# Ceiling-mounted angiography C-arm system

**Who needs it**
- Hospital groups that run one catheter room day and night. Emergencies follow each other closely, and the hospital's own technicians do the repairs.

**What it is**
- An X-ray C-arm on the ceiling, a tilting patient table and a large ceiling-hung display. 200 systems a year.

**Patient and table**
- Carries 250 kg plus 500 N of resuscitation in any position, and a 135 kg person sitting on the foot end
- At least 1,000 mm of the top free of metal
- Height change 250 mm, tilt ±15°
- Top slides 1,000 mm lengthwise and ±150 mm across

**Imaging**
- The stand moves 2,300 mm along the table and reaches it from both sides (±80°)
- Beam turns ±100° round the patient at 45°/s, and ±40° toward head and feet
- With the beam vertical, 900 mm free from beam to arm at patient level
- Detector moves 300 mm along the beam

**Safety and hygiene**
- IEC 60601-1 and 60601-2-43
- Nothing drops when power or a drive fails; staff can free the patient by hand
- The stand stops before it presses on a body
- Blood, saline and disinfectants daily

**Room**
- Ceiling channels 2,750 mm above the floor, fixing points at most 675 mm apart
- Concrete floor, three-phase 400 V; generator and control cabinets next door are supplied separately
- 58-inch display, VESA 400 with M8, movable 700 mm across the room
- Accessory rails 25 × 10 mm
- Total mass up to 1,700 kg

**Cost and maker**
- Mechanics, drives and covers: €80,000 a system, without tube, detector and display
- A mid-sized builder of hospital equipment. Any tool must pay off within 1,000 systems
- Two fitters with one hoist install it

**Design reasoning**

## The loads that size everything

The patient case is 250 kg × 9.81 + 500 N = 2,950 N. With the top slid fully toward the head, it acts 1.70 m ahead of the pedestal's middle.

Under the ceiling I estimate 141 kg for the L-arm, 120 kg for the sleeve that holds the arc, and 217 kg for the arc with tube and detector: 478 kg, still to be weighed.

## A deep arc that must miss the floor

The axes that turn the beam meet at one point, 1,065 mm above the floor. The carriage travels, the L-arm swivels, the sleeve turns about the patient's long axis (propeller), and the arc slides through the sleeve.

| Choice | Taken | Alternative | Why it loses |
|---|---|---|---|
| Arc | 96° of circle, then a straight tube arm | Circle down to the tube | Outer radius 1,180 mm exceeds the 1,065 mm to the floor. At the brief's 900 mm depth, a 130 mm arc clears by 35 mm, with no depth to spare |
| Table column | 220 mm toward the head | Central | Block load rises from 17 to 19 kN, and the column takes the tilt cylinder's place |
| Tilt lever | 350 mm | 175 mm | The patient alone needs 4,130 N·m / 0.175 m = 23.6 kN from a 20 kN cylinder |
| Propeller pinion | 24 teeth, 40 mm wide | The 18-tooth, 25 mm pinion of travel, swivel and slide | Root stress 537 instead of 307 MPa |

## Hanging 478 kg from a carriage

The load hangs behind the carriage's rear rollers, so the front pair is pulled upward. Taking a cautious 1.2 m behind the swivel axis, the rear pair carries 4.7 kN × 1,380 / 550 = 11.8 kN and the front pair 7.1 kN upward. With the arm swivelled by about 30°, one roller takes up to 7 kN. The rollers therefore run captive between hard strips in C-shaped rails.

Twelve M10 screws hold the slewing ring to the carriage, and twelve more hold the L-arm to the ring. On the L-arm's smaller 372 mm circle the same case gives 4 × 5,630 N·m / (0.372 m × 12) + 390 N = 5.4 kN on the most loaded screw, or 94 MPa. The cast beam's 300 × 142 mm box with 12 mm walls sees about 12 MPa (5.63 kN·m / 476 cm³). Stiffness decides here, not strength; the sag at the detector has still to be worked out.

## Torque and force, axis by axis

| Axis | Needed | Rated |
|---|---|---|
| Travel | The rollers press with 11.8 + 7.1 kN; × 0.01 = 190 N rolling | 3,900 N |
| Swivel | 478 kg at 1.2 m, to 12°/s in 0.5 s: 290 N·m | 620 N·m |
| Propeller | 337 kg; the rating holds it up to 0.40 m off balance | 1,340 N·m |
| Arc slide | 217 kg; the rating holds it up to 0.70 m off balance | 1,480 N·m |
| Detector lift | 20 kg = 200 N | 450 N |
| Table lift | 307 kg + 2,950 + 1,350 N = 7.3 kN | 10 kN |
| Tilt | 2,950 N × 1.40 m + about 800 for the top = 4,900 N·m | 6,700 N·m |

Travel, swivel, slide and table lift share one 750 W gearmotor frame, and three of them share a pinion. This leaves travel oversized, but saves variants and spares. The propeller needs 1.5 kW: 1,340 N·m at 55°/s is 1.29 kW. Its tooth force is 1,340 / 0.108 = 12.4 kN, and a spline replaces the key.

The detector's Tr14 × 3 screw rises at 4.4° and holds without belt or brake. The table's Tr32 × 6 screw rises at 3.8°, a slope of 0.066 against about 0.10 of friction on greased bronze, so it holds the patient if the brake slips or a gear breaks; a ball screw would run back. At 30% efficiency the gearmotor's 34 N·m lift 34 × 2π × 0.30 / 0.006 = 10.7 kN, at 18 mm/s. The large drives have spring brakes.

## A table that reaches far past its foot

Four roller blocks, 140 mm apart in height, hold the lift frame. The patient acts 1.61 m from the lifting screw and loads each with 2,950 × 1.61 / 0.14 / 2 = 17 kN, against 82 kN static. Crossed rails carry the sliding top. At 17°, patient and top pull downhill with 368 × 9.81 × sin 17° = 1,055 N; two rail brakes of 2,000 N hold them.

The cylinder needs 2 × 350 × sin 17° = 205 mm of its 210 mm stroke.

## What 200 systems a year can pay for

| Pieces | Material | Process and what it asks |
|---|---|---|
| Ceiling rails | 6063-T6 | Extruded; one section for stand and display |
| Arc | 6061-T6 | Extruded, rolled soft, aged; grooves and ends milled afterwards |
| Arc tracks | 42CrMo4 | Rolled channel, milled, skin-hardened, bonded |
| L-arm, sleeve body, tube arm | A356 | Sand-cast with draft; openings for cores; faces milled |
| Carriage, pedestal, tilt frame | S355 | Laser-cut or sawn, then welded; critical seats finished after welding |
| Pinions of the large drives | 16MnCr5 | Hobbed, case-hardened |
| Large covers | ABS | Thermoformed: draft, rounded edges, one open side |
| End covers, ceiling outlets; hose elbows | ABS; TPE | Injection-moulded |
| Skirt, accessory rails | 304 | Rolled; sawn |

Die casting and large injection moulds would spread their tools over too few pieces. Sand patterns and forming tools suit 1,000 systems better.

Slewing rings, guides, screws, gearmotors, cylinder, tabletop, tube, detector and display are bought.

## Cables through six moving joints

Corrugated hoses hang in loops from ceiling to carriage, carriage to L-arm, L-arm to sleeve, and sleeve to tube arm. The ceiling hose has 2,030 mm free for ends up to 1,660 mm apart. Inside, the leads run through the hollow castings and up the arc. Earth wires bridge the bearings.

Servo drives sit in pairs in the carriage, L-arm, detector head and pedestal. Brake boards use two relays, one in each stop channel. Push buttons free the table floats within 3° of level, and the stand's travel and swivel, from battery-backed 24 V.

## Building it with one hoist

1. Rails go up first, then the carriage rolls in and the L-arm beam is hoisted to it.
2. Post, propeller bearing and far cheek follow. The arc enters from the side before the near cheek closes the sleeve.
3. Tube, detector head, harness and covers finish the stand.
4. The display bridge is hung, then column and display.
5. The table grows upward from its anchored base.

For service, the pedestal skirt slides up into the shell, and the arc rollers are adjusted from outside under plugs.

## Check against the brief

| Target | Verdict |
|---|---|
| 250 kg + 500 N; 135 kg sitter | To be tested; calculated guides and drives have margin, but mast, welds and pins lack their sums |
| 1,000 mm free of metal | Met for the top itself: 1,175 mm; 1,065 mm past the pedestal with the top fully footward. The clamped-on shield has a metal bar beside it |
| Height 250 mm, tilt ±15° | Met: 280 mm, ±17°; past 6° foot down the table rises out of its lowest heights |
| Slides 1,000 and ±150 mm | Met: 1,200 and ±180 mm |
| Stand 2,300 mm, ±80° | Ranges met: 2,600 mm, ±90°; together to be tested, as the display can stand in the way near the table's foot and may need another place |
| ±100° at 45°/s | Range met: ±120°; 55°/s to be tested |
| ±40° | Range met: ±45°; near the footward end of travel the pedestal stands in the tube's way, and how much travel keeps ±40° must be worked out |
| 900 mm free | Met: 1,050 mm |
| Detector 300 mm | Met: 345 mm |
| Display 700 mm, VESA 400 | Met: 800 mm, M8 pattern |
| Ceiling, accessory rails, 400 V | Met: 2,750 mm, points 660 mm apart, 25 × 10 mm rails; supply through the cabinets |
| Concrete floor | To be tested: of four M12 anchors, the patient pulls the footward two with about 2,950 × 1.28 / 0.56 / 2 = 3.4 kN each; anchor type and concrete grade must suit |
| 1,700 kg | To be tested; estimate 1,540 kg |
| Standards, failures, contact, fluids | Missed for failures, as one motor brake alone holds each of propeller, arc slide and tilt, and for contact, as sleeve and L-arm lack guards and need them; the arc's bare steel tracks and toothed rim need rust protection; release by hand and the rest to be tested |
| €80,000; tools | Not costed; shared drives and rail section, sand casting and thermoforming serve them; quotes for parts and tools are needed before release |
| Two fitters, one hoist | To be tested |

Weak spots, of which the hazards stay open:
- At −45° the arc's soft bumper comes within about 20 mm of the floor, or 15 mm if the arc also leans a few degrees sideways, so the slide creeps there. It can still catch a foot; ending at the brief's −40° would leave about 70 mm, enough for toes but not for a whole foot, so the 192 mm wide bumper must also grow to the arc's full 250 mm. Neither is in the model yet.
- At +45° the tube arm comes to patient level and leaves only about 840 mm of depth.
- Propeller and slide rely on the balance of arc and sleeve, which is still to be weighed.
- The gap above the detector closes to a few millimetres at the top; the lift creeps there with limited force. To spare fingers, the stroke must end 25 mm lower, which leaves 320 mm.
- Propeller, arc slide and tilt have one brake each, on the motor: if it slips or a gear breaks, the arc swings or the tabletop tips with the patient. Before release each needs a second brake that holds the full load alone on the load's side of the gears. The model has none: kind, size, place and release have still to be worked out. A self-locking screw like the table lift's is too much for the tilt: 4,900 N·m at 2°/s is 171 W, which at 30% efficiency takes 570 W from a 400 W motor.
- The tabletop goes no lower than 790 mm, because shell and lift frame come down to the floor plate with it.

design.py (build123d, millimetres) builds the pieces and their assembly, and ends with product, the parts list, where each made piece names the folder of its shop programs. Its other words: bodies: what moves as one, the first standing still; joins: how the copies of a body hold; joints: a tree, each at 0 in the pose drawn; stops: copies that meet at the end of a range; loops: pins that close a linkage; couples: gears, screws, belts and cables; cables: drawn only; order: each copy with the way it comes from, and how far; show: about six seconds of the product at work; stands: false if it is held, hung or bolted down; mounted: what a wall, door or bench holds; beside: lies by the product; slings: cloth or cord fast to two bodies; carries: the load of its use; yearly: how many are made in a year; spec: the ratings, loads, sizes and flows of such a product; drives: what moves each axis; tools: tool points with their payload. Part 1 of 7:

FILE: design.py
"""Ceiling-mounted angiography system: X-ray stand with a deep arc, tilting patient table and ceiling display."""

import math
from dataclasses import dataclass, replace
from functools import cache

from build123d import *


X, Y, Z = Vector(1, 0, 0), Vector(0, 1, 0), Vector(0, 0, 1)
NEAR, FAR = SIDES = (-1, 1)
CUT = Mode.SUBTRACT

# ---------------------------------------------------------------- Sizes

# Frames that the pieces are built in
ISOCENTRE, CARRIAGE_HEIGHT, TABLE_X = 1065, 2560, 2940
CEILING = Pos(0, 0, CARRIAGE_HEIGHT)  # on the swivel axis, under the carriage
STAND = Pos(0, 0, ISOCENTRE)  # at the isocentre
TABLE = Pos(TABLE_X, 0, 0)  # on the floor, under the middle of the pedestal
DISPLAY = Pos(2266, 730, 1938)  # on the display's swivel axis, on top of its beam

TRAVEL, SWIVEL, PROPELLER, SLIDE = (-900, 1700), (-90, 90), (-120, 120), (-45, 45)
DETECTOR_LIFT, DETECTOR_TURN = (-325, 20), (0, 90)  # 890 to 1,235 from focus to detector
TABLE_LIFT, TILT, CROSS_FLOAT, LONG_FLOAT = (-135, 145), (-17, 17), (-180, 180), (-500, 700)
DISPLAY_SLIDE, DISPLAY_TURN = (-100, 700), (-60, 60)

# Threads, walls and drafts
PITCH = {3: 0.5, 4: 0.7, 5: 0.8, 6: 1, 8: 1.25, 10: 1.5, 12: 1.75, 16: 2, 20: 2.5}
CLEARANCE = {3: 3.4, 4: 4.5, 5: 5.5, 6: 6.6, 8: 9, 10: 11, 12: 13.5, 16: 17.5}
CAP_HEAD = {3: 5.5, 4: 7, 5: 8.5, 6: 10, 8: 13, 10: 16, 12: 18, 16: 24}
FLUSH_HEAD = {**{d: 2.24 * d for d in CAP_HEAD}, 16: 33.6}
COVER_WALL, COVER_DRAFT, CAST_WALL, CAST_DRAFT, CAST_STOCK = 4, 3, 12, 1.2, 3
CAST_RADIUS, SLIM_DRAFT, LARGE_WALL, MOULD_WALL, MOULD_DRAFT, SHUT_OFF = 4, 2.6, 5, 3, 1, 3
SEAM = (2, 1, 100)  # an upright seam in a cover: width, depth and length
COVER_GAP = 2  # between the trimmed rims of a near and a far cover

# The five large drives: the propeller has the large gearmotor, and the others share the small one
MODULE, PINION_TEETH, FACE_WIDTH, BACKLASH = 3, 18, 25, 0.2
PINION_R = MODULE * PINION_TEETH / 2
SHOULDER, KEY, SPLINE = 25, 8, (8, 32, 36, 6)  # keys and keyways to DIN 6885; the propeller's spline to ISO 14: count, diameters, width
SPLINE_PLAY = 0.08  # across a tooth of the shaft: the sliding fit of ISO 14, d10 in H11
SMALL = dict(watts=750, grams=(6400, 300), flange=80, thick=8, body=72, long=76, pilot=62, bolts=60, screw=(6, 20), motor=70, end=235, collar=30, shaft=25, keyway=15.8, teeth=PINION_TEETH, face=FACE_WIDTH, cap=3)
LARGE = dict(watts=1500, grams=(12500, 800), flange=120, thick=12, body=116, long=106, pilot=90, bolts=92, screw=(8, 25), motor=80, end=226, collar=45, shaft=SPLINE[1], teeth=24, face=40, cap=4)
RING_HEIGHT, RING_STEP, SPIGOT, RING_RECESS, RING_PLAY = 50, 10, 4, 2, 0.1  # each slewing ring is centred by a recess and a spigot
SWIVEL_RING = dict(outside=470, fixed_bolts=440, race=408, turning_bolts=372, teeth=108, face=FACE_WIDTH + RING_RECESS, bolts=12, wall=15 - RING_RECESS)
PROPELLER_RING = dict(outside=336, fixed_bolts=308, race=280, turning_bolts=252, teeth=72, face=LARGE["face"] + 2, bolts=8, wall=15)
GUIDE_20 = dict(rail=20, rail_high=18, high=30, wide=44, long=92, across=32, along=50, screw=5, pitch=60)
GUIDE_30 = dict(rail=28, rail_high=26, high=45, wide=60, long=98, across=40, along=40, screw=8, pitch=80)
MAST_30, ROLLER_30, CLAMP_30 = {**GUIDE_30, "long": 110}, {**GUIDE_30, "long": 132, "along": 60}, {**GUIDE_30, "long": 70}  # two roller blocks, and a clamping element
BUFFER_D, BUFFER_HIGH, BOARD, BOARD_HOLES, BOARD_LIFT = 16, 15, (100, 60), (90, 50), 10
BOARD_PLUGS = {"supply": (-29, -23), "first drive": (0, -23), "second drive": (28, -23), "hand release": (22, 23), "float board": (-26, 23)}
FLOAT_PLUGS = {"supply": (-27, -23), "tableside": (-26, 23), "level switch": (0, -23), "permit": (3, 23), "release": (22, 23), "brake 1": (14, -23), "brake 2": (24, -23), "brake 3": (34, -23)}
SOCKET_PITCH = (32, 24)  # of a servo drive's six sockets

# Ceiling rails
RAIL_LENGTH, RAIL_Y, RAIL_Z, RAIL_WIDE, RAIL_HIGH = 4400, 515, 45, 100, 105
RAIL_LIP, RAIL_GAP, RAIL_THROAT, RAIL_BOLT_Y, STRIP = 21, 60.6, 45, 72, (36, 4)
ROLLER_D, GUIDE_ROLLER_D = 52, 26
KR52, KR26 = (20, 40.5, 19.5, 1.5), (10, 23, 11, 1)  # their studs: diameter, length, plain shank and pitch
ROLLER_Z = RAIL_LIP + STRIP[1] + ROLLER_D / 2
PADS, PAD = [660 * k for k in range(-3, 4)], (140, 70, 40)  # ceiling points at most 675 apart; at each the rails are drawn to a gauge bar, within 0.2, before they are tightened
OUTLETS, OUTLET_HIGH, CEILING_HOSE, CUFF_HOLE = [(373, 1285), (1560, 2480)], 90, 56, 50
TIE, TIES, END_BUFFER = 60, (-2165, -1820, -1475, 2100), 20
RACK_LINE, RACK_START, RACK_TEETH = 486, -102, 288

# Carriage
BASE_Z, BASE_THICK, BASE_HALF, BEAM_THICK, FRAME_TOP = 4, 15, 320, 15, 125
CARRIAGE_X, CARRIAGE_Y, SIDE_THICK, ROLLERS_X = (-430, 255), RAIL_Y - 2, 12, (-370, 180)
GUIDE_POST, GUIDE_PLAY, ROLLER_SPACER = (80, (-20, 12), 45), {NEAR: 0.5, FAR: 0.1}, 8  # the post's length, its sides from the roller, its height; the play as the eccentrics set it
GUIDE_COLLAR, GUIDE_SEAT, GUIDE_NUT, GUIDE_NUT_WAY = (13, 10), 12, (16, 8), 26  # the eccentric collar of a KRE26, the post's floor under the nut, and room for a socket
TRAVEL_PINION_X, MOTOR_PLATE = -100, 12
BOOM, BOOM_Y, BOOM_HOSES = (80, 40, 3), (-340, 1080), (770, 1040)
BOOM_WINDOW, BOOM_LID = (50, 735, 1068), 2  # width, from and to
SWIVEL_STOP, SWIVEL_STOP_R, SWIVEL_BUFFER_Z, OVERRUN = (50, 30, 40), 115, 27, 3  # inside the slewing ring; the buffers are met so many degrees past the range

# L-arm: the side of its cover as (x, z, corner radius), and the castings in it
ARM_HALF, ARM_EDGE, ARM_COVER_END, ARM_COVER_FOOT = 175, 18, -212, 232
ARM_OUTLINE = [(-100, 1429, 45), (-645, 1429, 20), (-675, 1452, 35), (-905, 1452, 35), (-935, 1429, 20), (-1098, 1429, 40), (-1144, 1172, 400), (-1409, 703, 900), (-1509, 341, 500), (-1509, 130, 45),
               (-1331, 130, 45), (-1331, 328, 400), (-1251, 626, 800), (-991, 1017, 500), (-938, 1253, 20), (-100, 1253, 45)]
CORE_HALF, BEAM_Z, JOINT_X, HUB_D = 150, (1270, 1412), -958, 410
RING_SEAT = CARRIAGE_HEIGHT - ISOCENTRE + BASE_Z + RING_RECESS - RING_HEIGHT - RING_STEP
POST_OUTLINE = [(-952, 1412), (-1082, 1412, 25), (-1127, 1168, 400), (-1392, 697, 900), (-1492, 338, 500), (-1492, 0), (-1395, 0),
                (-1395, 230, 8), (-1348, 230, 8), (-1348, 332, 400), (-1268, 633, 800), (-1008, 1022, 500), (-952, 1268)]
POST_WINDOWS, POST_PILLARS = [(-1412, 365), (-1325, 665), (-1165, 930), (-1050, 1150)], [(-1418, 275), (-1375, 530), (-1110, 1020)]
BOSS_D, BOSS_BORE, BOSS_FRONT, BOSS_REAR, FLANGE = 360, 332, -1400, -1505, 15
HUB_COVER_Z, HUB_BOSS, BEAM_BOSSES = (1243, 1447), (300, 12, 45), (-300, -820)  # the boss under the hub: diameter, height and slant
HUB_OUTLINE = [(-300, -186, 45), (-205, -186, 80), (-90, -250, 150), (90, -250, 150), (228, -150, 60), (228, 255, 60), (-90, 255, 150), (-205, 186, 80), (-300, 186, 45)]

# Sleeve; angles count up from the horizontal behind the isocentre
SLEEVE_ENDS, SLEEVE_R, CHEEK_R, CHEEK_Y, CHEEK_THICK, SIDE_COVER, SIDE_COVER_R = (-13, 57), 1285, 1055, 127, 35, 5, 1175
SLEEVE_ROLLERS, SLIDE_PINION_ANGLE, WEB, WEB_R = (-10, 4, 18, 32.5, 43, 53.5), 34, 15, 1184
SLEEVE_BOSSES, SLEEVE_BOSS_R, BODY_FOOT = (19, 39.5, 47, 54.5), 1267, 160
HUB_X, HUB_THICK, HUB_HALF = BOSS_FRONT + RING_HEIGHT + RING_STEP, 60, 150
HUB_ROW, HUB_SCREWS_Z, HUB_DOWEL_Z = HUB_X + 40, (90, 130), 50
SLEEVE_ELBOW, ELBOW_NECKS, ELBOW_SCREWS, ELBOW_CUFF, ELBOW_D, HOSE_D = (-1228, 225), (58, 118), 57, 135, 94, 72
COLLAR, COLLAR_SCREW, ELBOW_SWIVEL, ELBOW_LEAN = (84, 32), 20, ELBOW_NECKS[1] - ELBOW_NECKS[0], 10  # the collar grips the hose's corrugations
ECCENTRIC, ROLLER_NUT, ROLLER_PLUG, READ_ANGLE = (20, 20), (16, 24, 8, 1.5), 40, 31.5  # the plug's hole takes a cranked ring spanner of 36

# Arc and tube
THROAT, ARC_R, ARC_HALF, ARC_ENDS = 1050, 1180, 125, (-15, 81)
TRACK_R, TRACK_WIDE, TRACK_DEEP, TRACK_WALL, ARC_ROLLER_D = 1137, 53, 27, 3, 46.8
VENT_ROW, VENT_ANGLES = 11.5, (-10, 11.5, 33, 54.5, 76)  # two rows of holes in a track's floor, beside the side rollers' way
TRACK_GLUE, LEAD_IN, ARC_STOCK = 0.1, (1.5, 2), 1.5  # the bond line; a track's mouth widens by so much a side over so many degrees
RIM_TEETH, RIM_WIDE, RIM_GAPS, RIM_ROOT, FIN, RIB = 798, 20, 205, 1.25, (12, 15), (4, 6)  # the rib's distance from the rim, and its width
RIM_Y = WEB / 2 - SHOULDER - (FACE_WIDTH + RIM_WIDE) / 2
RIM_R = MODULE * RIM_TEETH / 2
RIB_R, TAPE = RIM_R + MODULE + 1, (1.5, 10)  # fin and rib stand over the teeth
ARC_PORTS = [(1076, -98), (1076, 98), (1158, -72), (1158, 72)]  # screw ports as (radius, y)
ARC_DOWELS = [(1158, s * 46) for s in SIDES]
TUBE_ARM_END, TUBE_ARM_FLANGE, TUBE_ARM_TOP, TUBE_ARM_ELBOW = -385, 20, ((-870, -410), (-380, -742)), (-800, -528)
FOCUS, TUBE_AXIS, TUBE_D, TUBE_PORT, CRADLE_Y, CRADLE_THICK = -765, -845, 224, -715, 124, 8
TUBE_COVER_HALF, TUBE_COVER_FRONT, HOOD_Z, NOSE = 128, 205, (-575, -450), (330, -945, -740)
BEAM_WAY = 110  # through collimator and hood: it passes the detector's field of 300 diagonal, at any turn and distance
ARC_GUARD, ARC_GUARD_WAY = (1112, 1178, 96, 30), (16, 36)  # radii, half width and thickness; y and height of its lead
TUBE_GUARD, DETECTOR_GUARD, GUARD_HIGH = (73, 63), (153, 146), 6  # half sides, outer and inner
TUBE_OUTLINE = [(-470, -730, 30), (-184, -730, 25), (-184, -490, 30), (290, -490, 30), (290, -935, 30), (40, -988, 900), (-180, -972, 500), (-325, -920, 300), (-470, -835, 30)]

# Detector head
BRACKET_FRONT, BRACKET_REAR, BRACKET_WEB, BRACKET_Z = -128, -166, -146, (592, 1168)
HEAD_OUTLINE = [(-80, 590, 30), (-452, 590, 70), (-456, 790, 200), (-553, 888, 22), (-333, 1017, 900), (-80, 1044, 30)]
SHELF_Z, SCREW_X, LIFT_MOTOR_X, PULLEYS, NUT_Z = (618, 630), -175, -264.5, (38.2, 19.1), 967
LIFT_SCREW, LIFT_LEAD, LOCK_NUT, PULLEY_BORE = 14, 3, (10, 5), 8  # Tr14 x 3 rises at 4.4 degrees, so the detector stays up without belt or brake
LIFT_RAIL_Y, LIFT_BLOCK_Z, COLUMN_Z, COLUMN_HALF, PLATE = 65, 677, (592, 1066), 88, 12
COLUMN_X = BRACKET_FRONT + GUIDE_20["high"]
COLUMN_FRONT, COLUMN_COVER_Z, FOOT_Z = -46, (648, 1076), COLUMN_Z[0] - PLATE
DETECTOR_SIDE, DETECTOR_Z, PANEL_TOP = 350, (450, 492, 567), 524
THIN_RING, TURN_TEETH, TURN_FACE = dict(outside=95, race=66, bore=35, high=15, inner_bolts=45, outer_bolts=83), (120, 20), 10  # RU66, with flush rings
RING_SHIM, SHIM_D, RELIEF_D, RELIEF_DEEP = 1, 59, 74, 1  # a shim bears on its inner ring only, and the outer ring's seat is relieved
TURN_BORE, TURN_SHAFT, TURN_HUB, TURN_LASH, RING_PILOT = 36, 6, (16, 9), 0.1, (25, 20)  # the pilot's bore and length
TURN_PINION_X, WHEEL_Z = -sum(TURN_TEETH) / 2, FOOT_Z - RING_SHIM - THIN_RING["high"] - TURN_FACE

# Pedestal
FLOOR_X, FLOOR_HALF, FLOOR_THICK, FLOOR_TONGUE = (-420, 390), 207, 20, (468, 70)
SKIRT_X, SKIRT_HALF, SKIRT_R, SKIRT_TOP, SKIRT_THICK = (-405, 375), 180, 135, 340, 1.5  # slim enough to pass inside the bellows' folds
SKIRT_DIP = 30  # at the foot end, where the bellows frame comes down
SHELL, SHELL_R, SHELL_FOOT, SHELL_SLOPE, SHELL_CREASE, SHELL_RIM = (920, 510), 170, 187, 17.5, 490, 44
SHELL_DRAFT, RING_DROP, TOE_GUARD, SHELL_SEAM = 1, 9, (8, 15), (12, 2, 1.5)  # the seam's distance under the crease, width and depth
MAST_X, MAST, MAST_WALL, MAST_TOP, MAST_STOCK = -220, (120, 200), 12, 565, 2
MAST_RAIL_Y, LIFT_BLOCKS, LIFT_RAIL_Z = 60, (225, 365), (35, MAST_TOP)
LIFT_Y, LIFT_THICK, LIFT_FOOT, LIFT_TIE = 125, 15, 170, (24, 430)  # the tie's thickness and top
MAST_SEAT = MAST_X - MAST[0] / 2 + MAST_STOCK
LIFT_SEAT = MAST_SEAT - MAST_30["high"]
JACK_X, JACK_Y, JACK_TURN, JACK_PLATE_Z, JACK_NUT_Z, JACK_LEAD = -90, -45, -17, 116, 332, 6  # its motor points past the tilt cylinder's foot
PIVOT, CYLINDER_X, CYLINDER_FOOT, PIN_D, PIN_PLAY, EYE = (-300, 722), 50, 170, 25, 0.04, 30  # the pins lie 450 to 655 apart
BUSH_FLANGE, BUSH_PLAY = 2, 0.4
RIB_Y, DECK_Z, LUG_Y, FOOT_LUG, FOOT_BAR_Z = LIFT_Y - BUSH_FLANGE - BUSH_PLAY, (750, 762), EYE / 2 + 0.5, (45, 143, 200), (253, 316)
FLOOR_WINDOW, ROOF_X, ROOF_HALF, ROOF_Z = (-12, 112, -46, 48), (174, 322), 146, (130, 154)  # the cylinder's foot sinks into the window; the roof keeps drips off the drives
TILT_COVER_X, TILT_COVER_HALF, TILT_COVER_Z, TILT_SEAM = (-400, 435), 215, 657, (-220, 210, 668, 702)
BELLOWS_HALF, BELLOWS_X, BELLOWS_R, BELLOWS_FOLDS, BELLOWS_WALL = 216, (-398, 424), 140, 6, 2
FOLD_DEPTH, BELLOWS_FLANGES, BELLOWS_CLAMP = (8, 36.5, 42), (16, 12), 4  # at the head, beside the foot and behind it; the widths of the lower and upper flange

# Tabletop
CROSS_RAILS_X, CROSS_HALF, CROSS_THICK, LONG_BLOCKS_X, LONG_RAIL_Y = (-250, 285), 250, 15, (-270, 310), 200
DECK_HALF, CROSS_RAIL_HOLES = 195, (60, 140, 180)
CROSS_Z = DECK_Z[1] + GUIDE_30["high"]
TOP_BEAM_Z = CROSS_Z + CROSS_THICK + GUIDE_30["high"]
CROSS_BRAKE_X, LONG_BRAKE_X, DECK_WAY, CROSS_WAY, LEAD_WAYS = 178, 20, 110, 20, 80
CROSS_STOP, NECK_SLOT, TUNNEL, TUNNEL_Y = (40, 42, 6, 14), 7.5, (40, 20, 3), (72, 248)  # the stop's side and height, and its neck's; no finger enters the neck's slot
CHIMNEY, CHIMNEY_SEAT, BAND, BAND_CASE = (30, 24, 20), 28, (46, 0.8), (27, 200, 236)  # outside, bore and height over the deck; width and thickness; half width, from and to
STOP_POST, CROSS_STOP_X, LONG_STOP, LONG_POST, LONG_LUG = (40, 25, 28), -145, (-60, 147), 58, (50, 35, 30)
TRAY_X, TRAY_HALF, TRAY_Z, TRAY_DRAFT, TRAY_SEAM = (-378, 418), 270, (770, 852), 10, 206
TOP_BEAM_X, TOP_BEAM_Y, TOP_SHELF, TOP_Z = (-1050, 880), (170, 208, 266), 18, 925
TOP_X, TOP_HALF, FOOT_DECK_END, MATTRESS, TOP_TAPER = (-2225, -92), 242, 915, (-2225, -110, 62), (400, 24)
PANEL_THICK, PANEL_BAR, PANEL_BARS_X, SEAL = 4, 12, (-78, 248, 574), 4
SIDE_RAIL, SIDE_RAIL_X, SIDE_RAIL_Y, SIDE_RAIL_Z = (10, 25), (-1050, 765), 284, 887  # the European 25 x 10 accessory rail
SHIELD_X, SHIELD_Y, SHIELD_BAR, SHIELD_THICK = -889, -314, 10, 5
BAR_FOOT, HEM = 798, (748, 822, 2)  # the bar floats over the cross rails; below it all is soft, and drapes round the pedestal
CLIPS_X, FOOT_RAIL_X = (-150, 6, 461, 618, 743), 918
FOOT_CLIPS = (-230, -60, 220)
BOX_X, BOX_Y, BOX_Z, BOX_WALL, BOX_END = (518, 606), (-6, 187), (75, 325), 3, 3

# Display
MONITOR, MONITOR_Y, MONITOR_Z, VESA = (1412, 760, 90), -68, -472, 400  # VESA 400 with M8
DISPLAY_BEAM, DISPLAY_COLUMN, HANGER = (910, 120, 60, 8), (130, 110), 8
HANDLE_D, HANDLE_HALF, HANDLE_Y, HANDLE_LOW = 25, 815, (-40, -210), -930
BRIDGE_X, BRIDGE_Y, BRIDGE_Z = 110, (-340, 940), 557
TROLLEY, TROLLEY_THICK, TROLLEY_PLAY = 320, 50, 0.3


# ---------------------------------------------------------------- Features


@dataclass(frozen=True)
class Bore:
    """A drilled hole; tap is its thread, sink its countersink, and through says that it ends in the open."""

    at: Vector
    along: Vector
    d: float
    depth: float
    tap: bool = False
    sink: float = 0
    through: bool = True
    ream: bool = False
    fine: float = 0  # the pitch of a fine thread

    def solid(self):
        lead = 0 if self.sink else 0.6
        hole = Solid.make_cylinder(self.d / 2, self.depth + lead + 0.6 * self.through, Plane(self.at - self.along * lead, z_dir=self.along))
        return hole.fuse(Solid.make_cone(self.sink / 2, 1, self.sink / 2 - 1, Plane(self.at, z_dir=self.along))) if self.sink else hole


@dataclass(frozen=True)
class Pocket:
    """All that lies above a floor, up to a height, is milled away."""

    name: str
    floor: Face
    up: Vector
    high: float

    def solid(self):
        return Solid.extrude(self.floor, self.up * self.high)


@dataclass(frozen=True)
class Screws:
    """Screws or studs of one kind: they bear at the points, run along way, and pass grip before their thread takes hold."""

    piece: str
    d: int
    length: float
    grip: float
    way: Vector
    points: tuple
    reach: float = 0  # how deep the head lies behind an access hole
    fine: float = 0  # the pitch of a fine thread

    def on(self, place):
        return replace(self, way=spot(place, self.way) - place.position, points=tuple(spot(place, p) for p in self.points))

    def holes(self, start=0, end=None):
        sink = round(FLUSH_HEAD[self.d], 1) if self.piece.startswith("Flush") and not start else 0
        return [Bore(p + self.way * start, self.way, CLEARANCE[self.d], (end or self.grip) - start, sink=sink) for p in self.points]

    def taps(self, through=0):
        depth = through or self.length - self.grip + 2 * (self.fine or PITCH[self.d])
        return [Bore(p + self.way * self.grip, self.way, self.d, depth, tap=True, through=bool(through), fine=self.fine) for p in self.points]

    def seats(self, high, d=0):
        return [Pocket("counterbore", Plane(p, z_dir=-self.way) * disc(d or CAP_HEAD[self.d] + 2), -self.way, high) for p in self.points]

    def access(self, wall, d=0):
        return [Bore(p, self.way, d or CAP_HEAD[self.d] + 2, wall) for p in self.lifted(self.reach)]

    def lifted(self, high):
        return [p - self.way * high for p in self.points]


def studs(piece, d, length, way, points, grip=0, reach=0, fine=0):
    return Screws(piece, d, length, grip, way, tuple(map(Vector, points)), reach, fine)


def rollers(piece, size, way, points):
    return studs(piece, *size[:2], way, points, fine=size[3])


def roller_seats(pattern, size):
    """A reamed seat for the plain shank of a roller's stud, and the thread behind it."""
    return [*(Bore(p, pattern.way, size[0], size[2], through=False, ream=True) for p in pattern.points), *pattern.taps()]


def dowel_holes(d, depth, way, points, tight=False, through=False):
    """Reamed holes from a joint face: a dowel is pressed into one piece, and slides into the other."""
    return [Bore(p, way, d + (-0.02 if tight else 0.02), depth, through=through, ream=True) for p in points]


def caps(d, length, grip, way, points, reach=0):
    return studs(f"Cap screw M{d}x{length}", d, length, way, points, grip, reach)


def flush(d, length, grip, way, points):
    return studs(f"Flush screw M{d}x{length}", d, length, way, points, grip)


def buttons(length, grip, way, points, reach=0):
    return studs(f"Button screw M5x{length}", 5, length, way, points, grip, reach)


def pillars(high, way, points, wall=COVER_WALL):
    """Hexagon pillars, and the screws that hold a cover on them."""
    feet = studs(f"Pillar M5x{high}", 5, 8, way, points)
    return feet, buttons(12, wall, way, feet.lifted(high + wall))


def spot(place, point):
    return (place * Pos(Vector(point))).position


def out(place, way=Z):
    return spot(place, way) - place.position


def polar(r, angle, y=None):
    """A place round the isocentre: (x, z), or with y a point."""
    x, z = -r * math.cos(math.radians(angle)), r * math.sin(math.radians(angle))
    return (x, z) if y is None else Vector(x, y, z)


def seat(at, up, lead):
    """A place on a face: z stands on it, and x runs along it."""
    return Plane(at, x_dir=lead, z_dir=up).location


def square(a, b=None, z=0):
    return [(i * a / 2, k * (b or a) / 2, z) for i in SIDES for k in SIDES]


def circle(d, count, z=0):
    return [(d / 2 * math.cos(t), d / 2 * math.sin(t), z) for t in ((k + 0.5) * math.tau / count for k in range(count))]


def spaced(a, b, count):
    return [round(a + (b - a) * k / (count - 1), 1) for k in range(count)]


def level(z, down=False):
    return Plane((0, 0, z), x_dir=X, z_dir=-Z if down else Z)


def side(y):
    """The plane of a side view, with x and z."""
    return Plane.XZ.offset(-y)


def front(x):
    """The plane of a front view, with y and z."""
    return Plane.YZ.offset(x)


def path(corners, closed=False):
    """Lines through (point, radius) corners, with each corner rounded."""
    ends, count = [], len(corners)
    for k, (p, r) in enumerate(corners):
        if not r:
            ends.append((p, None, p))
            continue
        a, b = (corners[k - 1][0] - p).normalized(), (corners[(k + 1) % count][0] - p).normalized()
        half = math.acos(a.dot(b)) / 2
        ends.append((p + a * (r / math.tan(half)), p + (a + b).normalized() * (r / math.sin(half) - r), p + b * (r / math.tan(half))))
    edges = []
    for k, (a, middle, b) in enumerate(ends):
        if middle is not None:
            edges.append(Edge.make_three_point_arc(a, middle, b))
        if (closed or k < count - 1) and (ends[(k + 1) % count][0] - b).length > 1e-6:
            edges.append(Edge.make_line(b, ends[(k + 1) % count][0]))
    return Wire(edges)


def outline(corners):
    """A face from corners (x, y) or (x, y, radius)."""
    if sum(a[0] * b[1] - b[0] * a[1] for a, b in zip(corners, [*corners[1:], corners[0]])) < 0:
        corners = corners[::-1]
    corners = [(Vector(*c[:2]), c[2] if len(c) > 2 else 0) for c in corners]
    face = Face(path(corners, closed=True))
    face.corners = corners
    return face


def rectangle(x0, x1, y0, y1, r=0):
    return outline([(x0, y0, r), (x1, y0, r), (x1, y1, r), (x0, y1, r)])


def disc(d, x=0, y=0):
    return Face(Wire.make_circle(d / 2, Plane((x, y, 0))))


def sector(r0, r1, a0, a1):
    """Part of a ring round the isocentre, in a side view."""
    inner, outer = (Edge.make_three_point_arc(*(polar(r, a) for a in (a0, (a0 + a1) / 2, a1))) for r in (r0, r1))
    return Face(Wire([inner, outer, *(Edge.make_line(polar(r0, a), polar(r1, a)) for a in (a0, a1))]))


def grown(face, by):
    """An outline or a disc with its edge moved outward."""
    if not hasattr(face, "corners"):
        return Face(face.outer_wire().offset_2d(by))
    moved, count = [], len(face.corners)
    for k, (p, r) in enumerate(face.corners):
        a, b = (p - face.corners[k - 1][0]).normalized(), (face.corners[(k + 1) % count][0] - p).normalized()
        q = p + (a + b).cross(Z) * (by / (1 + a.dot(b)))
        moved.append((q.X, q.Y, r and r + by * math.copysign(1, a.cross(b).Z)))
    return outline(moved)


def teeth(module, count, lash, tip=1.0, root=1.25):
    """An involute wheel of 20 degrees, with a tooth on +x."""
    r, angle = module * count / 2, math.radians(20)
    base, low, high = r * math.cos(angle), r - root * module, r + tip * module
    involute = lambda a: math.tan(a) - a
    half = lambda at: (math.pi * module / 2 - lash) / (2 * r) + involute(angle) - involute(math.acos(min(base / at, 1)))
    point = lambda k, way, at: Vector(at, 0).rotate(Axis.Z, math.degrees(k * math.tau / count + way * half(at)))
    start, edges = max(base, low), []
    for k in range(count):
        for way in SIDES:
            edges.append(Edge.make_three_point_arc(*(point(k, way, at) for at in (start, (start + high) / 2, high))))
            if low < start:
                edges.append(Edge.make_line(point(k, way, low), point(k, way, start)))
        edges += [Edge.make_line(point(k, -1, high), point(k, 1, high)), Edge.make_line(point(k, 1, low), point(k + 1, -1, low))]
    return Face(Wire(edges))


def rack_teeth(first, count):
    """Corners (along, up) of straight teeth about their pitch line, with a gap at 0."""
    pitch, slant = math.pi * MODULE, math.tan(math.radians(20))
    rises = ((-1, MODULE), (-1, -1.25 * MODULE), (1, -1.25 * MODULE), (1, MODULE))
    return [(k * pitch + way * (pitch / 4 + up * slant), up) for k in range(first, first + count) for way, up in rises]


def spline(play=0, stock=0, flank_play=0):
    """The section of a straight-sided spline; a shaft has play, and a bore has stock before it is ground."""
    count, inner, outer, wide = SPLINE
    half = (wide - flank_play) / 2
    keys = [Rot(0, 0, 360 * k / count) * rectangle(0, outer, -half, half) for k in range(count)]
    return (disc(inner - 2 * (play + stock)) + keys & disc(outer - 30 * play)).faces()[0]


def block(x0, x1, y0, y1, z0, z1, r=0, mode=Mode.ADD):
    extrude(level(min(z0, z1)) * rectangle(x0, x1, y0, y1, r), abs(z1 - z0), dir=Z, mode=mode)


def rod(d, start, end, mode=Mode.ADD):
    run = Vector(end) - Vector(start)
    extrude(Plane(start, z_dir=run) * disc(d), run.length, dir=run.normalized(), mode=mode)


def prism(face, y0, y1, mode=Mode.ADD):
    """A side view, extruded from y0 to y1."""
    extrude(side(min(y0, y1)) * face, abs(y1 - y0), dir=Y, mode=mode)


def bar(face, x0, x1, mode=Mode.ADD):
    """A front view, extruded from x0 to x1."""
    extrude(front(x0) * face, x1 - x0, dir=X, mode=mode)


def lathe(corners, mode=Mode.ADD):
    """A half section of (radius, z), turned about z."""
    revolve(Plane.XZ * outline(corners), Axis.Z, mode=mode)


def sleeve(d, bore, high, edge=0.5):
    """A turned ring or, without a bore, a shaft, with its edges broken."""
    r, b = d / 2, bore / 2
    inside = [(b + edge, high), (b, high - edge), (b, edge), (b + edge, 0)] if bore else [(0, high), (0, 0)]
    lathe([(r - edge, 0), (r, edge), (r, high - edge), (r - edge, high), *inside])


def tapered(face, high, draft, edge=0):
    """A face on XY, drawn up with draft, and its top edge rounded."""
    solid = Solid.extrude_taper(face if face.normal_at().Z > 0 else -face, Z * high, draft)
    return solid.fillet(edge, solid.edges().group_by(Axis.Z)[-1]) if edge else solid


def drafted(face, half, plane):
    """A body that draws from the sand to both sides of its parting plane."""
    upper = tapered(face, half, CAST_DRAFT)
    return upper.fuse(upper.mirror(Plane.XY)).transform_shape(plane.reverse_transform)


def core(face, half, plane):
    """The body of a sand core, to both sides of a plane, with its edges rounded."""
    solid = Solid.extrude(Pos(0, 0, -half) * face, Z * 2 * half)
    return solid.fillet(CAST_RADIUS, [e for e in solid.edges() if abs(e.center().Z) > half - 0.1]).transform_shape(plane.reverse_transform)


def tub(face, deep, edge, plane, draft=COVER_DRAFT, wall=COVER_WALL, mirrored=False):
    """A thermoformed cover that rises from its rim on the plane. Gives the room inside, which is the shape of its tool."""
    skirt, lean = 12, math.radians(draft)
    room = Pos(0, 0, -skirt) * tapered(grown(face, skirt * math.tan(lean) - wall / math.cos(lean)), deep - wall + skirt, draft, max(edge - wall + 0.6, 2.4))
    skin, room = (s.transform_shape(plane.reverse_transform) for s in (tapered(face, deep, draft, edge), room))
    if mirrored:
        skin, room = skin.mirror(Plane.XZ), room.mirror(Plane.XZ)
    add(skin)
    add(room, mode=CUT)
    return room


def hump(profile, half, lean, edge, plane):
    """A thermoformed cover from its side view of (along, height): its sides lean in, and their edges are rounded. Gives the room inside."""
    top, slope = max(c[1] for c in profile) + 1, math.tan(math.radians(lean))
    below = lambda end, last: (end[0] + (end[0] - last[0]) * 40 / last[1], -40)

    def body(wall, foot):
        view = grown(outline([below(*profile[:2]), *profile[1:-1], below(*profile[:-3:-1])]), -wall)
        y = half - wall * math.hypot(1, slope)
        across = outline([(s * (y - z * slope), z) for s, z in ((-1, foot), (1, foot), (1, top), (-1, top))])
        solid = (Solid.extrude(side(-half - 9) * view, Y * (2 * half + 18)) & Solid.extrude(front(-2000) * across, X * 4000)).solids()[0]
        rims = [e for f in solid.faces() if abs(f.normal_at().Y) > 0.9 for e in f.edges() if e.center().Z > foot + 0.1]
        return solid.fillet(edge - wall, rims).transform_shape(plane.reverse_transform)

    add(body(0, 0))
    add(room := body(COVER_WALL, -12), mode=CUT)
    return room


def flanged(face, room, plane):
    """Leaves a flat flange round a thermoformed cover. Gives the room inside, now on a plinth."""
    extrude(plane * face, COVER_WALL, dir=plane.z_dir)
    add(room, mode=CUT)
    return room + (Pos(0, 0, -14) * tapered(grown(face, 10), 14, COVER_DRAFT)).transform_shape(plane.reverse_transform)


def upright_seam(rim, across, draft, up):
    """A groove in a cover's drafted wall, from a point on its rim; across leaves the wall level, and up points to the cover's closed end."""
    wide, deep, long = SEAM
    normal = across * math.cos(math.radians(draft)) + up * math.sin(math.radians(draft))
    return Pocket("upright seam", Plane(rim - normal * deep, x_dir=up.cross(across), z_dir=normal) * rectangle(-wide / 2, wide / 2, -wide, long), normal, deep + 1)


def flat(items):
    return [x for item in items for x in (flat(item) if isinstance(item, (list, tuple)) else [item])]


def machined(part, *cuts, room=None):
    """Takes holes and pockets out of a part. The piece keeps its blank, its cuts and the room of its core or tool."""
    blank, cuts = part.part, flat(cuts)
    for kind in (Pocket, Bore):
        if tools := [c.solid() for c in cuts if isinstance(c, kind)]:
            add(tools, mode=CUT)
    piece = Part(part.part.solids())
    piece.blank, piece.cuts, piece.room = blank, cuts, room
    return piece


# ---------------------------------------------------------------- Standard parts and bought units

# Screws in joints that carry load are of class 10.9. All screws, studs and nuts go in with thread locker, but for those of the covers and the earth lugs.
GEARBOX_SCREWS = lambda gear: caps(*gear["screw"], gear["thick"], Z, square(gear["bolts"], z=-gear["thick"]))  # from the motor's side; the pinion passes the pilot bore
PINION_SCREW = lambda gear: (flush if gear is LARGE else caps)(6, 20, gear["cap"], -Z, [(0, 0, SHOULDER + gear["face"] + gear["cap"])])
# z leaves a motor's socket: the large motor has it on its side, where the rear cover opens the way to the plug
MOTOR_SOCKET = lambda gear: seat((160, -gear["motor"] / 2 - 6, -gear["long"] / 2), -Y, X) if gear is LARGE else seat((gear["end"] + 6, 0, -gear["long"] / 2), X, Z)
SHAFT_END = lambda gear: Bore(Z * (SHOULDER + gear["face"] - 0.3), -Z, 6, 19, tap=True, through=False)
EARTH_SCREW, LUG_END = caps(5, 12, 1.5, -Z, [(0, 0, 1.5)]), Vector(20, 0, 3)
SENSOR_SCREWS = caps(4, 12, 4, -Z, [(0, s * 27, 4) for s in SIDES])
DRIVE_SCREWS = caps(4, 12, 4, -Z, [(s * 55, 0, 4) for s in SIDES])
BOARD_PILLARS = studs(f"Pillar M3x{BOARD_LIFT}", 3, 6, -Z, square(*BOARD_HOLES))
BOARD_SCREWS = caps(3, 6, 1.6, -Z, square(*BOARD_HOLES, z=BOARD_LIFT + 1.6))
ELBOW_BOLTS = lambda length, grip: buttons(length, grip, -Z, [(s * ELBOW_SCREWS, 0, 5) for s in SIDES])
COLLAR_SCREWS = lambda neck: buttons(12, (ELBOW_D + 2 - COLLAR[0]) / 2, -Z, [(0, COLLAR_SCREW - ELBOW_CUFF, neck + ELBOW_D / 2 + 1)])
RING_TURNING = lambda ring: caps(10, 60, RING_HEIGHT - 11, Z, circle(ring["turning_bolts"], ring["bolts"], RING_STEP + 11))
RING_FIXED = lambda ring: caps(10, 35, ring["wall"], Z, circle(ring["fixed_bolts"], ring["bolts"], -ring["wall"]))
THIN_INNER = caps(4, 20, PLATE + RING_SHIM, -Z, circle(THIN_RING["inner_bolts"], 8, PLATE + RING_SHIM))
THIN_OUTER = lambda length, grip: caps(4, length, grip, -Z, circle(THIN_RING["outer_bolts"], 8, -5))
COLLAR_THREAD = COLLAR_SCREWS(0).taps((COLLAR[0] - HOSE_D) / 2)
SWIVEL_SEAM, SWIVEL_SCREWS = ELBOW_SWIVEL - 25, ELBOW_BOLTS(12, 5).on(Pos(0, 0, ELBOW_SWIVEL))
ROLLER_STUD = ECCENTRIC[1] + ROLLER_NUT[2] + 3
buffers = lambda way, points: studs("End buffer", 8, 12, way, points)


def block_screws(guide, length, grip):
    """A guide's own frame: x along the rail, z up from the rail's seat."""
    return caps(guide["screw"], length, grip, -Z, square(guide["along"], guide["across"], guide["high"] + grip))


def block_threads(guide):
    return [Bore(p, -Z, guide["screw"], 1.5 * guide["screw"], tap=True, through=False) for p in block_screws(guide, 25, 0).points]


def rail_holes(guide, long):
    count = int((long - 30) // guide["pitch"])
    return [guide["pitch"] * (k - count / 2) for k in range(count + 1)]


def rail_screws(guide, long):
    d = guide["screw"]
    grip = guide["rail_high"] - d - 1
    return caps(d, {5: 20, 8: 30}[d], grip, -Z, [(x, 0, grip) for x in rail_holes(guide, long)])


def seat_bore(gear, place, depth):
    """The bore that locates a gearmotor by its pilot."""
    up = place.position - spot(place, Z)
    return Pocket("gearmotor pilot bore", Plane(spot(place, Z * (depth + 0.5)), z_dir=up) * disc(gear["pilot"]), up, depth + 1)


@cache
def make_screw(piece):
    """ISO 4762 cap, ISO 10642 countersunk or ISO 7380 button screw."""
    d, length = map(int, piece.split(" M")[1].split("x"))
    shank = [(0, -length), (d / 2 - 0.5, -length), (d / 2, 0.5 - length)]
    head, top = {"Cap": ([(d / 2, 0), (CAP_HEAD[d] / 2, 0), (CAP_HEAD[d] / 2, 0.9 * d), (CAP_HEAD[d] / 2 - 0.1 * d, d)], d),
                 "Flush": ([(d / 2, (d - FLUSH_HEAD[d]) / 2), (FLUSH_HEAD[d] / 2, 0)], 0),
                 "Button": ([(d / 2, 0), (0.95 * d, 0), (0.95 * d, 0.08 * d), (0.75 * d, 0.35 * d), (0.4 * d, 0.55 * d)], 0.55 * d)}[piece.split()[0]]
    with BuildPart() as part:
        lathe([*shank, *head, (0, top)])
        with BuildSketch(level(top)):
            RegularPolygon(0.33 * d, 6, major_radius=False)
        extrude(amount=-0.35 * d, mode=CUT)
    return part.part


def pillar_thread(d, high):
    return Bore(Z * high, -Z, d, min(11, high - 3), tap=True, through=False)


@cache
def make_pillar(piece):
    d, high = map(int, piece.split(" M")[1].split("x"))
    with BuildPart() as part:
        with BuildSketch():
            RegularPolygon(0.5 * d + 1.3, 6, major_radius=False)
        extrude(amount=high)
        rod(d, (0, 0, 0), (0, 0, -6 if d == 3 else -8))
        return machined(part, pillar_thread(d, high))


def make_nut(d, across, high):
    with BuildPart() as part:
        with BuildSketch():
            RegularPolygon(across / 2, 6, major_radius=False)
            Circle(d / 2, mode=CUT)
        extrude(amount=high)
    return part.part


def make_washer():
    with BuildPart() as part:
        rod(12, (0, 0, 0), (0, 0, WASHER))
        rod(4.3, (0, 0, 0), (0, 0, WASHER), CUT)
    return part.part


def make_dowel(d, length):
    with BuildPart() as part:
        sleeve(d, 0, length, d / 10)
    return part.part


def make_stud_part(d, high, stud, length, collar=0):
    """A roller or a rubber buffer on its threaded stud."""
    with BuildPart() as part:
        neck = [(stud / 2 + 3, 0), (stud / 2 + 3, collar)] if collar else []
        lathe([(0, -length), (stud / 2, -length), (stud / 2, 0), *neck, (d / 2, collar, 1), (d / 2, collar + high, 1), (0, collar + high)])
    return part.part


def make_arc_roller():
    """The drum takes the load in the arc's plane, the small roller in its face the load across it. A key in the stud's end turns the eccentric."""
    high, (d, long) = CHEEK_Y - ARC_HALF + TRACK_DEEP - TRACK_WALL - 0.1, ECCENTRIC
    with BuildPart() as part:
        add(make_stud_part(ARC_ROLLER_D, high - 5, ROLLER_NUT[0], ROLLER_STUD, collar=3))
        rod(d - 0.02, (0, 0, 0.5 - long), (0, 0, 0))
        rod(d + 8, (0, 0, 0), (0, 0, 2))
        rod(18, (-6, 0, high - 9), (6, 0, high - 9))
        with BuildSketch(level(-ROLLER_STUD)):
            RegularPolygon(3, 6, major_radius=False)
        extrude(amount=6, mode=CUT)
    return part.part


def make_roller_plug():
    """Closes the counterbore of a roller's nut, flush with the cheek."""
    r = ROLLER_PLUG / 2 + 0.25
    with BuildPart() as part:
        lathe([(0, 0), (r, 0), (r, -4), (r - 0.5, -5), (r - 1.5, -5), (r - 1.5, -2), (0, -2)])
    return part.part


def make_gearmotor(gear=SMALL):
    """Bevel-planetary gearbox, servo motor, spring brake and absolute encoder; the output face lies on z = 0."""
    half, mid, motor = gear["flange"] / 2, -gear["long"] / 2, gear["motor"] / 2
    with BuildPart() as part:
        block(-half, half, -half, half, -gear["thick"], 0, r=half - gear["bolts"] / 2 - 1)
        rod(gear["body"], (0, 0, -gear["long"]), (0, 0, 0))
        rod(gear["pilot"] - 0.04, (0, 0, 0), (0, 0, 4))
        rod(gear["bolts"] - 18, (gear["collar"] / 2 + 2, 0, mid), (65, 0, mid))
        bar(rectangle(-motor, motor, mid - motor, mid + motor, 10), 65, 175)  # motor
        rod(gear["motor"] - 4, (175, 0, mid), (210, 0, mid))  # brake
        rod(58, (210, 0, mid), (gear["end"], 0, mid))  # encoder
        rod(22, spot(MOTOR_SOCKET(gear), Z * -6), MOTOR_SOCKET(gear).position)  # one keyed socket for power, brake and encoder
        rod(gear["collar"] + 0.1, (0, 0, -40), (0, 0, 4), CUT)
        return machined(part, GEARBOX_SCREWS(gear).holes())


def make_output_shaft(gear=SMALL):
    end, collar, r = SHAFT_END(gear).at.Z, gear["collar"] / 2, gear["shaft"] / 2
    with BuildPart() as part:
        lathe([(0, -39.9), (collar, -39.9), (collar, SHOULDER), (r - 0.01, SHOULDER), (r - 0.01, end - 0.8), (r - 0.8, end), (0, end)])
        if gear is LARGE:
            extrude(level(SHOULDER) * spline(0.01, flank_play=SPLINE_PLAY), end - 2 - SHOULDER, dir=Z)
        else:
            block(7, gear["keyway"] - 0.3, 0.01 - KEY / 2, KEY / 2 - 0.01, SHOULDER + 2, end - 2)
        return machined(part, SHAFT_END(gear))


def make_fixed_ring(ring):
    """The outer ring of a slewing bearing, with its seat on z = 0."""
    with BuildPart() as part:
        sleeve(ring["outside"], ring["race"] + 0.1, RING_HEIGHT, 1)
        return machined(part, RING_FIXED(ring).taps())


def make_toothed_ring(ring):
    with BuildPart() as part:
        rod(ring["race"], Z * RING_STEP, Z * (RING_STEP + RING_HEIGHT))
        extrude(level(RING_STEP) * teeth(MODULE, ring["teeth"], -0.1, tip=1.25, root=0.8), RING_HEIGHT, dir=Z, mode=CUT)
        rod(spigot_d(ring) + 0.1, Z * (RING_STEP + ring["face"]), Z * (RING_STEP + RING_HEIGHT), CUT)
        return machined(part, RING_TURNING(ring).holes(), RING_TURNING(ring).seats(11, 17))


def spigot_d(ring):
    return MODULE * ring["teeth"] + 9


@cache
def make_thin_ring(inner):
    """Crossed-roller ring; both rings end flush on z = 0, which is the inner ring's seat."""
    r = THIN_RING
    with BuildPart() as part:
        d, bore = (r["race"], r["bore"]) if inner else (r["outside"], r["race"] + 0.1)
        rod(d, (0, 0, 0), Z * -r["high"])
        rod(bore, (0, 0, 0), Z * -r["high"], CUT)
        play, race, mid = 0 if inner else 0.05, r["race"] / 2, -r["high"] / 2
        lathe([(race - 1, mid + 4 + play), (race + 3 + play, mid), (race - 1, mid - 4 - play)], Mode.ADD if inner else CUT)  # the rollers in their groove
        return machined(part, THIN_INNER.taps() if inner else [THIN_OUTER(30, 10).holes(), THIN_OUTER(30, 10).seats(5, 8)])


def make_guide_rail(guide, long, screws):
    w, h = guide["rail"] / 2, guide["rail_high"]
    flank = [(w, 0), (w, 0.3 * h), (w - 3, 0.45 * h), (w - 3, 0.6 * h), (w, 0.75 * h), (w, h)]
    with BuildPart() as part:
        bar(outline([*flank, *((-y, z) for y, z in flank[::-1])]), -long / 2, long / 2)
        return machined(part, screws.taps() if screws.way.Z > 0 else [screws.holes(), screws.seats(h, CAP_HEAD[guide["screw"]] + 1)])


def make_guide_block(guide):
    w, h, long = guide["rail"] / 2 + 0.03, guide["rail_high"], guide["long"] / 2
    flank = [(w, 0), (w, 0.3 * h + 0.05), (w - 3, 0.45 * h + 0.05), (w - 3, 0.6 * h - 0.05), (w, 0.75 * h - 0.05), (w, h + 0.05)]
    with BuildPart() as part:
        bar(rectangle(-guide["wide"] / 2, guide["wide"] / 2, 5, guide["high"], 1), -long, long)
        bar(outline([*flank, *((-y, z) for y, z in flank[::-1])]), -long, long, CUT)
        return machined(part, block_threads(guide))


def make_angle_sensor():
    with BuildPart() as part:
        block(-22, 22, -33, 33, 0, 4, r=12)
        rod(42, (0, 0, 4), (0, 0, 48))
        return machined(part, SENSOR_SCREWS.holes())


def make_magnet():
    with BuildPart() as part:
        rod(20, (0, 0, 0), (0, 0, 5))
    return part.part


def make_servo_drive(wide=75, high=35):
    with BuildPart() as part:
        block(-60, 60, -wide / 2, wide / 2, 0, 4, r=3)
        block(-49, 49, -wide / 2, wide / 2, 4, high - 8, r=2)
        with Locations((0, SOCKET_PITCH[1] / 2, high - 4)):
            with GridLocations(*SOCKET_PITCH, 3, 2):  # keyed sockets
                Box(22, 12, 8)
        return machined(part, DRIVE_SCREWS.holes())


# ---------------------------------------------------------------- Pieces that several axes share


def wheel_blank(d, bore, high, mouth):
    """The half section of a gear before its teeth are cut, with a lead-in at both ends of the bore."""
    edge = (mouth - bore) / 2
    return [(mouth / 2, 0), (d / 2, 0), (d / 2, high), (mouth / 2, high), (bore / 2, high - edge), (bore / 2, edge)]


def make_drive_pinion(gear=SMALL):
    with BuildPart() as part:
        extrude(teeth(MODULE, gear["teeth"], BACKLASH), gear["face"], dir=Z)
        lathe(wheel_blank(2 * MODULE * gear["teeth"], gear["shaft"], gear["face"], gear["shaft"] + 1), Mode.INTERSECT)
        extrude(spline() if gear is LARGE else rectangle(0, gear["keyway"], -KEY / 2, KEY / 2), gear["face"], dir=Z, mode=CUT)
    return part.part


def make_propeller_pinion():
    return make_drive_pinion(LARGE)


def make_propeller_cap():
    r, bore, high = LARGE["collar"] / 2, CLEARANCE[6] / 2, LARGE["cap"]
    with BuildPart() as part:
        lathe([(bore, 0), (r - 0.3, 0), (r, 0.3), (r, high - 0.3), (r - 0.3, high), (bore + 3.4, high), (bore, high - 3.4)])
    return part.part


def make_pinion_cap():
    with BuildPart() as part:
        sleeve(34, CLEARANCE[6], SMALL["cap"], 0.3)
    return part.part


def make_ring_shim():
    with BuildPart() as part:
        with BuildSketch():
            Circle(SHIM_D / 2)
            Circle(THIN_RING["bore"] / 2 + 0.2, mode=CUT)
        extrude(amount=RING_SHIM)
        return machined(part, THIN_INNER.holes(PLATE))

def make_brake_board():
    with BuildPart() as part:
        with BuildSketch():
            Rectangle(*BOARD)
            with GridLocations(*BOARD_HOLES, 2, 2):
                Circle(1.6, mode=CUT)
        extrude(amount=1.6)
    return part.part


def make_float_board():
    return make_brake_board()


def make_release_button():
    with BuildPart() as part:
        lathe([(0, -28), (8, -28), (8, 0), (10, 0), (10, 1.5), (9, 2.5), (6.5, 2.5), (6.5, 1.5), (0, 1.5)])
    return part.part


def make_grommet(wall=3):
    with BuildPart() as part:
        lathe([(8, 2), (12, 2), (12, 0), (10, 0), (10, -wall), (10.8, -wall), (9.5, -wall - 2.5), (8, -wall - 2.5)])
    return part.part


def make_hose_cuff():
    """Grips the end of a hose, and snaps into a hole in a wall."""
    r, hole, wall = CEILING_HOSE / 2, CUFF_HOLE / 2, COVER_WALL + 0.2
    with BuildPart() as part:
        lathe([(hole - 2, 3), (r, 3), (r, 35), (r + 3, 35), (r + 4, 0), (hole, 0), (hole, -wall), (hole + 0.8, -wall), (hole - 0.5, -wall - 2.5), (hole - 2, -wall - 2.5)])
    return part.part


def make_earth_lug():
    with BuildPart() as part:
        block(-5, 10, -5, 5, 0, EARTH_SCREW.grip, r=4.5)
        bar(rectangle(-3, 3, 0, 6, 2), 7, LUG_END.X)
        return machined(part, EARTH_SCREW.holes())


def make_ring_holder(inner, drop, stud, length):
    """An eye on a threaded stud; what it holds runs along x."""
    with BuildPart() as part:
        rod(stud, (0, 0, -length), (0, 0, 0))
        rod(2 * stud + 2, (0, 0, 0), (0, 0, drop - inner / 2))
        rod(1.2 * inner, (-stud - 4, 0, drop), (stud + 4, 0, drop))
        rod(inner, (-stud - 4, 0, drop), (stud + 4, 0, drop), CUT)
    return part.part


def make_cable_gland():
    with BuildPart() as part:
        lathe([(4.6, -8), (8, -8), (8, 0), (7.6, 0), (7.6, 5.5), (10.6, 5.5), (10.6, 19.5), (7.6, 25), (4.6, 25)])
        with BuildSketch():
            RegularPolygon(9.5, 6, major_radius=False)
            Circle(4.6, mode=CUT)
        extrude(amount=3.5)
    return part.part


def make_bus_gland():
    with BuildPart() as part:
        lathe([(7, -8), (12.5, -8), (12.5, 0), (12, 0), (12, 6), (15.5, 6), (15.5, 24), (11, 31), (7, 31)])
        with BuildSketch():
            RegularPolygon(14.5, 6, major_radius=False)
            Circle(7, mode=CUT)
        extrude(amount=4)
    return part.part


def make_long_elbow():
    return make_elbow(ELBOW_NECKS[1])


def make_short_elbow():
    return make_elbow(ELBOW_NECKS[0])


def elbow_cores(neck):
    """The bore of an elbow's neck and of its cuff: each tapers to a round end, and they meet in a mitre."""
    corner, r, taper = Vector(0, 0, neck), ELBOW_D / 2 - 6, math.tan(math.radians(0.6))
    pin = lambda long: Solid.revolve(Plane.XZ * outline([(0, -r), (r - r * taper, -r, r - 3), (r + long * taper, long), (0, long)]), 360, Axis.Z)
    legs = [Plane(corner, x_dir=across, z_dir=way).location * pin(long) for way, across, long in ((-Z, Y, neck), (-Y, Z, ELBOW_CUFF))]
    return [leg.split(Plane(corner, z_dir=Y - Z), keep) for leg, keep in zip(legs, (Keep.TOP, Keep.BOTTOM))]


def make_elbow(neck):
    """Leads a hose from a side wall downward."""
    corner = Vector(0, 0, neck)
    with BuildPart() as part:
        with BuildSketch():
            Ellipse(ELBOW_SCREWS + 9, ELBOW_D / 2 + 2)
        extrude(amount=5)
        rod(ELBOW_D - 1, (0, 0, 0), corner)
        rod(ELBOW_D, corner, corner - Y * ELBOW_CUFF)
        with Locations(corner):
            Sphere(ELBOW_D / 2 + 1, rotation=(0, 90, 0))
        screw = COLLAR_SCREWS(neck)
        rod(14, screw.points[0], screw.points[0] - Z * 4)
        add(elbow_cores(neck), mode=CUT)
        return machined(part, ELBOW_BOLTS(16, 5).holes(), screw.holes())


def make_hose_collar():
    """Two half shells close round the hose, and their ribs lie in its corrugations. It lies as in an elbow without a neck."""
    (d, long), start = COLLAR, Vector(0, 1 - ELBOW_CUFF, 0)
    with BuildPart() as part:
        rod(d, start, start + Y * long)
        rod(HOSE_D, start, start + Y * long, CUT)
        return machined(part, COLLAR_THREAD)


def make_elbow_swivel():
    """The fixed half of a rotary hose flange."""
    with BuildPart() as part:
        with BuildSketch():
            Ellipse(ELBOW_SCREWS + 9, ELBOW_D / 2 + 2)
        extrude(amount=5)
        rod(ELBOW_D - 1, (0, 0, 0), Z * SWIVEL_SEAM)
        lathe([(0, SWIVEL_SEAM), (39, SWIVEL_SEAM), (39, SWIVEL_SEAM + 6), (42, SWIVEL_SEAM + 6), (42, SWIVEL_SEAM + 10), (0, SWIVEL_SEAM + 10)])
        rod(HOSE_D, (0, 0, 0), Z * ELBOW_SWIVEL, CUT)
        return machined(part, ELBOW_BOLTS(12, 5).holes())


def make_swivel_flange():
    """The turning half, which carries the elbow."""
    low, r = SWIVEL_SEAM + 0.1, (ELBOW_D - 1) / 2
    with BuildPart() as part:
        with BuildSketch(level(ELBOW_SWIVEL - 8)):
            SlotOverall(2 * ELBOW_SCREWS + 18, 24)
        extrude(amount=8)
        rod(2 * r, Z * low, Z * ELBOW_SWIVEL)
        lathe([(0, low), (39.05, low), (39.05, low + 5.85), (42.05, low + 5.85), (42.05, low + 9.95), (HOSE_D / 2, low + 9.95), (HOSE_D / 2, ELBOW_SWIVEL), (0, ELBOW_SWIVEL)], CUT)
        return machined(part, SWIVEL_SCREWS.taps(8))


def make_ceiling_outlet():
    """The flared cuff in which a hose leaves the ceiling."""
    r, high, w = CEILING_HOSE / 2 + 0.5, OUTLET_HIGH, MOULD_WALL
    outside = [(r + w, -high), (r + w + 3, -40, 120), (r + w + 15, -w, 5), (85, -w), (85, 0)]
    with BuildPart() as part:
        lathe([(0, -high), *outside, (0, 0)])
        hull = part.part
        lathe([(0, -high), (r, -high), (r + 3, -40.5, 120 + w), (r + 16.1, 0, 5 + w), (85, 0), (85, 1), (0, 1)], CUT)
        return machined(part, [Bore(Vector(p), Z, CLEARANCE[6], w) for p in circle(140, 4, -w)], room=hull)


# ---------------------------------------------------------------- Ceiling rails

RAIL_TOP = RAIL_Z + RAIL_HIGH
RAIL_FLANGE, RAIL_WEB = 12, 10
RAIL_SCREWS = lambda at: caps(10, 35, RAIL_FLANGE, Z, [(x + k * 40, RAIL_BOLT_Y, RAIL_HIGH - RAIL_FLANGE) for x in at for k in SIDES], RAIL_HIGH - RAIL_FLANGE)  # two M10 at each point
TIE_SCREWS = lambda at: caps(8, 25, RAIL_WEB, -Y, [(x + k * 15, RAIL_THROAT + RAIL_WEB, ROLLER_Z) for x in at for k in SIDES], RAIL_WIDE - RAIL_THROAT - RAIL_WEB)
RAIL_PLACE = {FAR: Pos(0, RAIL_Y, RAIL_Z), NEAR: Pos(0, -RAIL_Y, RAIL_Z) * Rot(0, 0, 180)}
RACK_SCREWS = caps(8, 40, FACE_WIDTH, -Z, [(x, RAIL_Y + 12, RAIL_TOP + FACE_WIDTH) for x in spaced(-1000, 1600, 9)])
STRIP_X = (TIES[2] + TIE / 2 + 5, TIES[3] - TIE / 2 - 5)
END_BUFFERS = lambda gauge: buffers(-X, [(TIE / 2, s * (gauge - 16), 0) for s in SIDES])
RAIL_EARTH = seat((OUTLETS[0][0], RAIL_WIDE, RAIL_HIGH / 2), Y, Z)


def rail_section():
    """A C-shaped running channel, open toward -y, with a box behind it."""
    top = RAIL_LIP + RAIL_GAP
    face = outline([(0, 0, 1), (RAIL_WIDE, 0, 12), (RAIL_WIDE, RAIL_HIGH, 2), (0, RAIL_HIGH, 1), (0, top, 1), (RAIL_THROAT, top, 0.3), (RAIL_THROAT, RAIL_LIP, 0.3), (0, RAIL_LIP, 1)])
    return Face(face.outer_wire(), [rectangle(RAIL_THROAT + RAIL_WEB, RAIL_WIDE - RAIL_WEB, RAIL_FLANGE, RAIL_HIGH - RAIL_FLANGE, 3).outer_wire()])


def make_rail(x0, x1, pads, ties, *more):
    with BuildPart() as part:
        bar(rail_section(), x0, x1)
        return machined(part, RAIL_SCREWS(pads).access(RAIL_FLANGE), RAIL_SCREWS(pads).holes(), TIE_SCREWS(ties).access(RAIL_WEB), TIE_SCREWS(ties).holes(), more)


def make_near_rail():
    return make_rail(-RAIL_LENGTH / 2, RAIL_LENGTH / 2, PADS, [-x for x in TIES])


def make_far_rail():
    return make_rail(-RAIL_LENGTH / 2, RAIL_LENGTH / 2, PADS, TIES, RACK_SCREWS.on(RAIL_PLACE[FAR].inverse()).taps(RAIL_HIGH - RAIL_LIP - RAIL_GAP), EARTH_SCREW.on(RAIL_EARTH).taps(RAIL_WEB))


def make_ceiling_pad(high=PAD[2]):
    """The spacer between a rail and the ceiling channel, to which two countersunk M12 screws of the building hold it."""
    anchors = flush(12, high + 30, high, Z, [(s * 15, 0, 0) for s in SIDES])
    with BuildPart() as part:
        block(-PAD[0] / 2, PAD[0] / 2, -PAD[1] / 2, PAD[1] / 2, 0, high)
        return machined(part, RAIL_SCREWS([0]).on(Pos(0, -RAIL_BOLT_Y, -RAIL_HIGH)).taps(), anchors.holes())


def make_running_strip(long=STRIP_X[1] - STRIP_X[0]):
    with BuildPart() as part:
        Box(long, *STRIP)
    return part.part


def tie_section():
    voids = [rectangle(-TIE / 2 + 5, TIE / 2 - 5, s * 10, s * (TIE / 2 - 5), 2).outer_wire() for s in SIDES]
    return Face(rectangle(-TIE / 2, TIE / 2, -TIE / 2, TIE / 2, 3).outer_wire(), voids)


def make_rail_tie(gauge=RAIL_Y):
    screws = TIE_SCREWS([0]).on(Pos(0, gauge, -ROLLER_Z))
    with BuildPart() as part:
        prism(tie_section(), -gauge - RAIL_THROAT, gauge + RAIL_THROAT)
        return machined(part, screws.taps(), screws.on(Rot(0, 0, 180)).taps(), END_BUFFERS(gauge).taps())


def rack_bar():
    ends = [TRAVEL_PINION_X + math.pi * MODULE * (k - 0.5) for k in (RACK_START, RACK_START + RACK_TEETH)]
    return Solid.extrude(level(RAIL_TOP) * rectangle(*ends, RACK_LINE - MODULE, RAIL_Y + 24), Z * FACE_WIDTH)
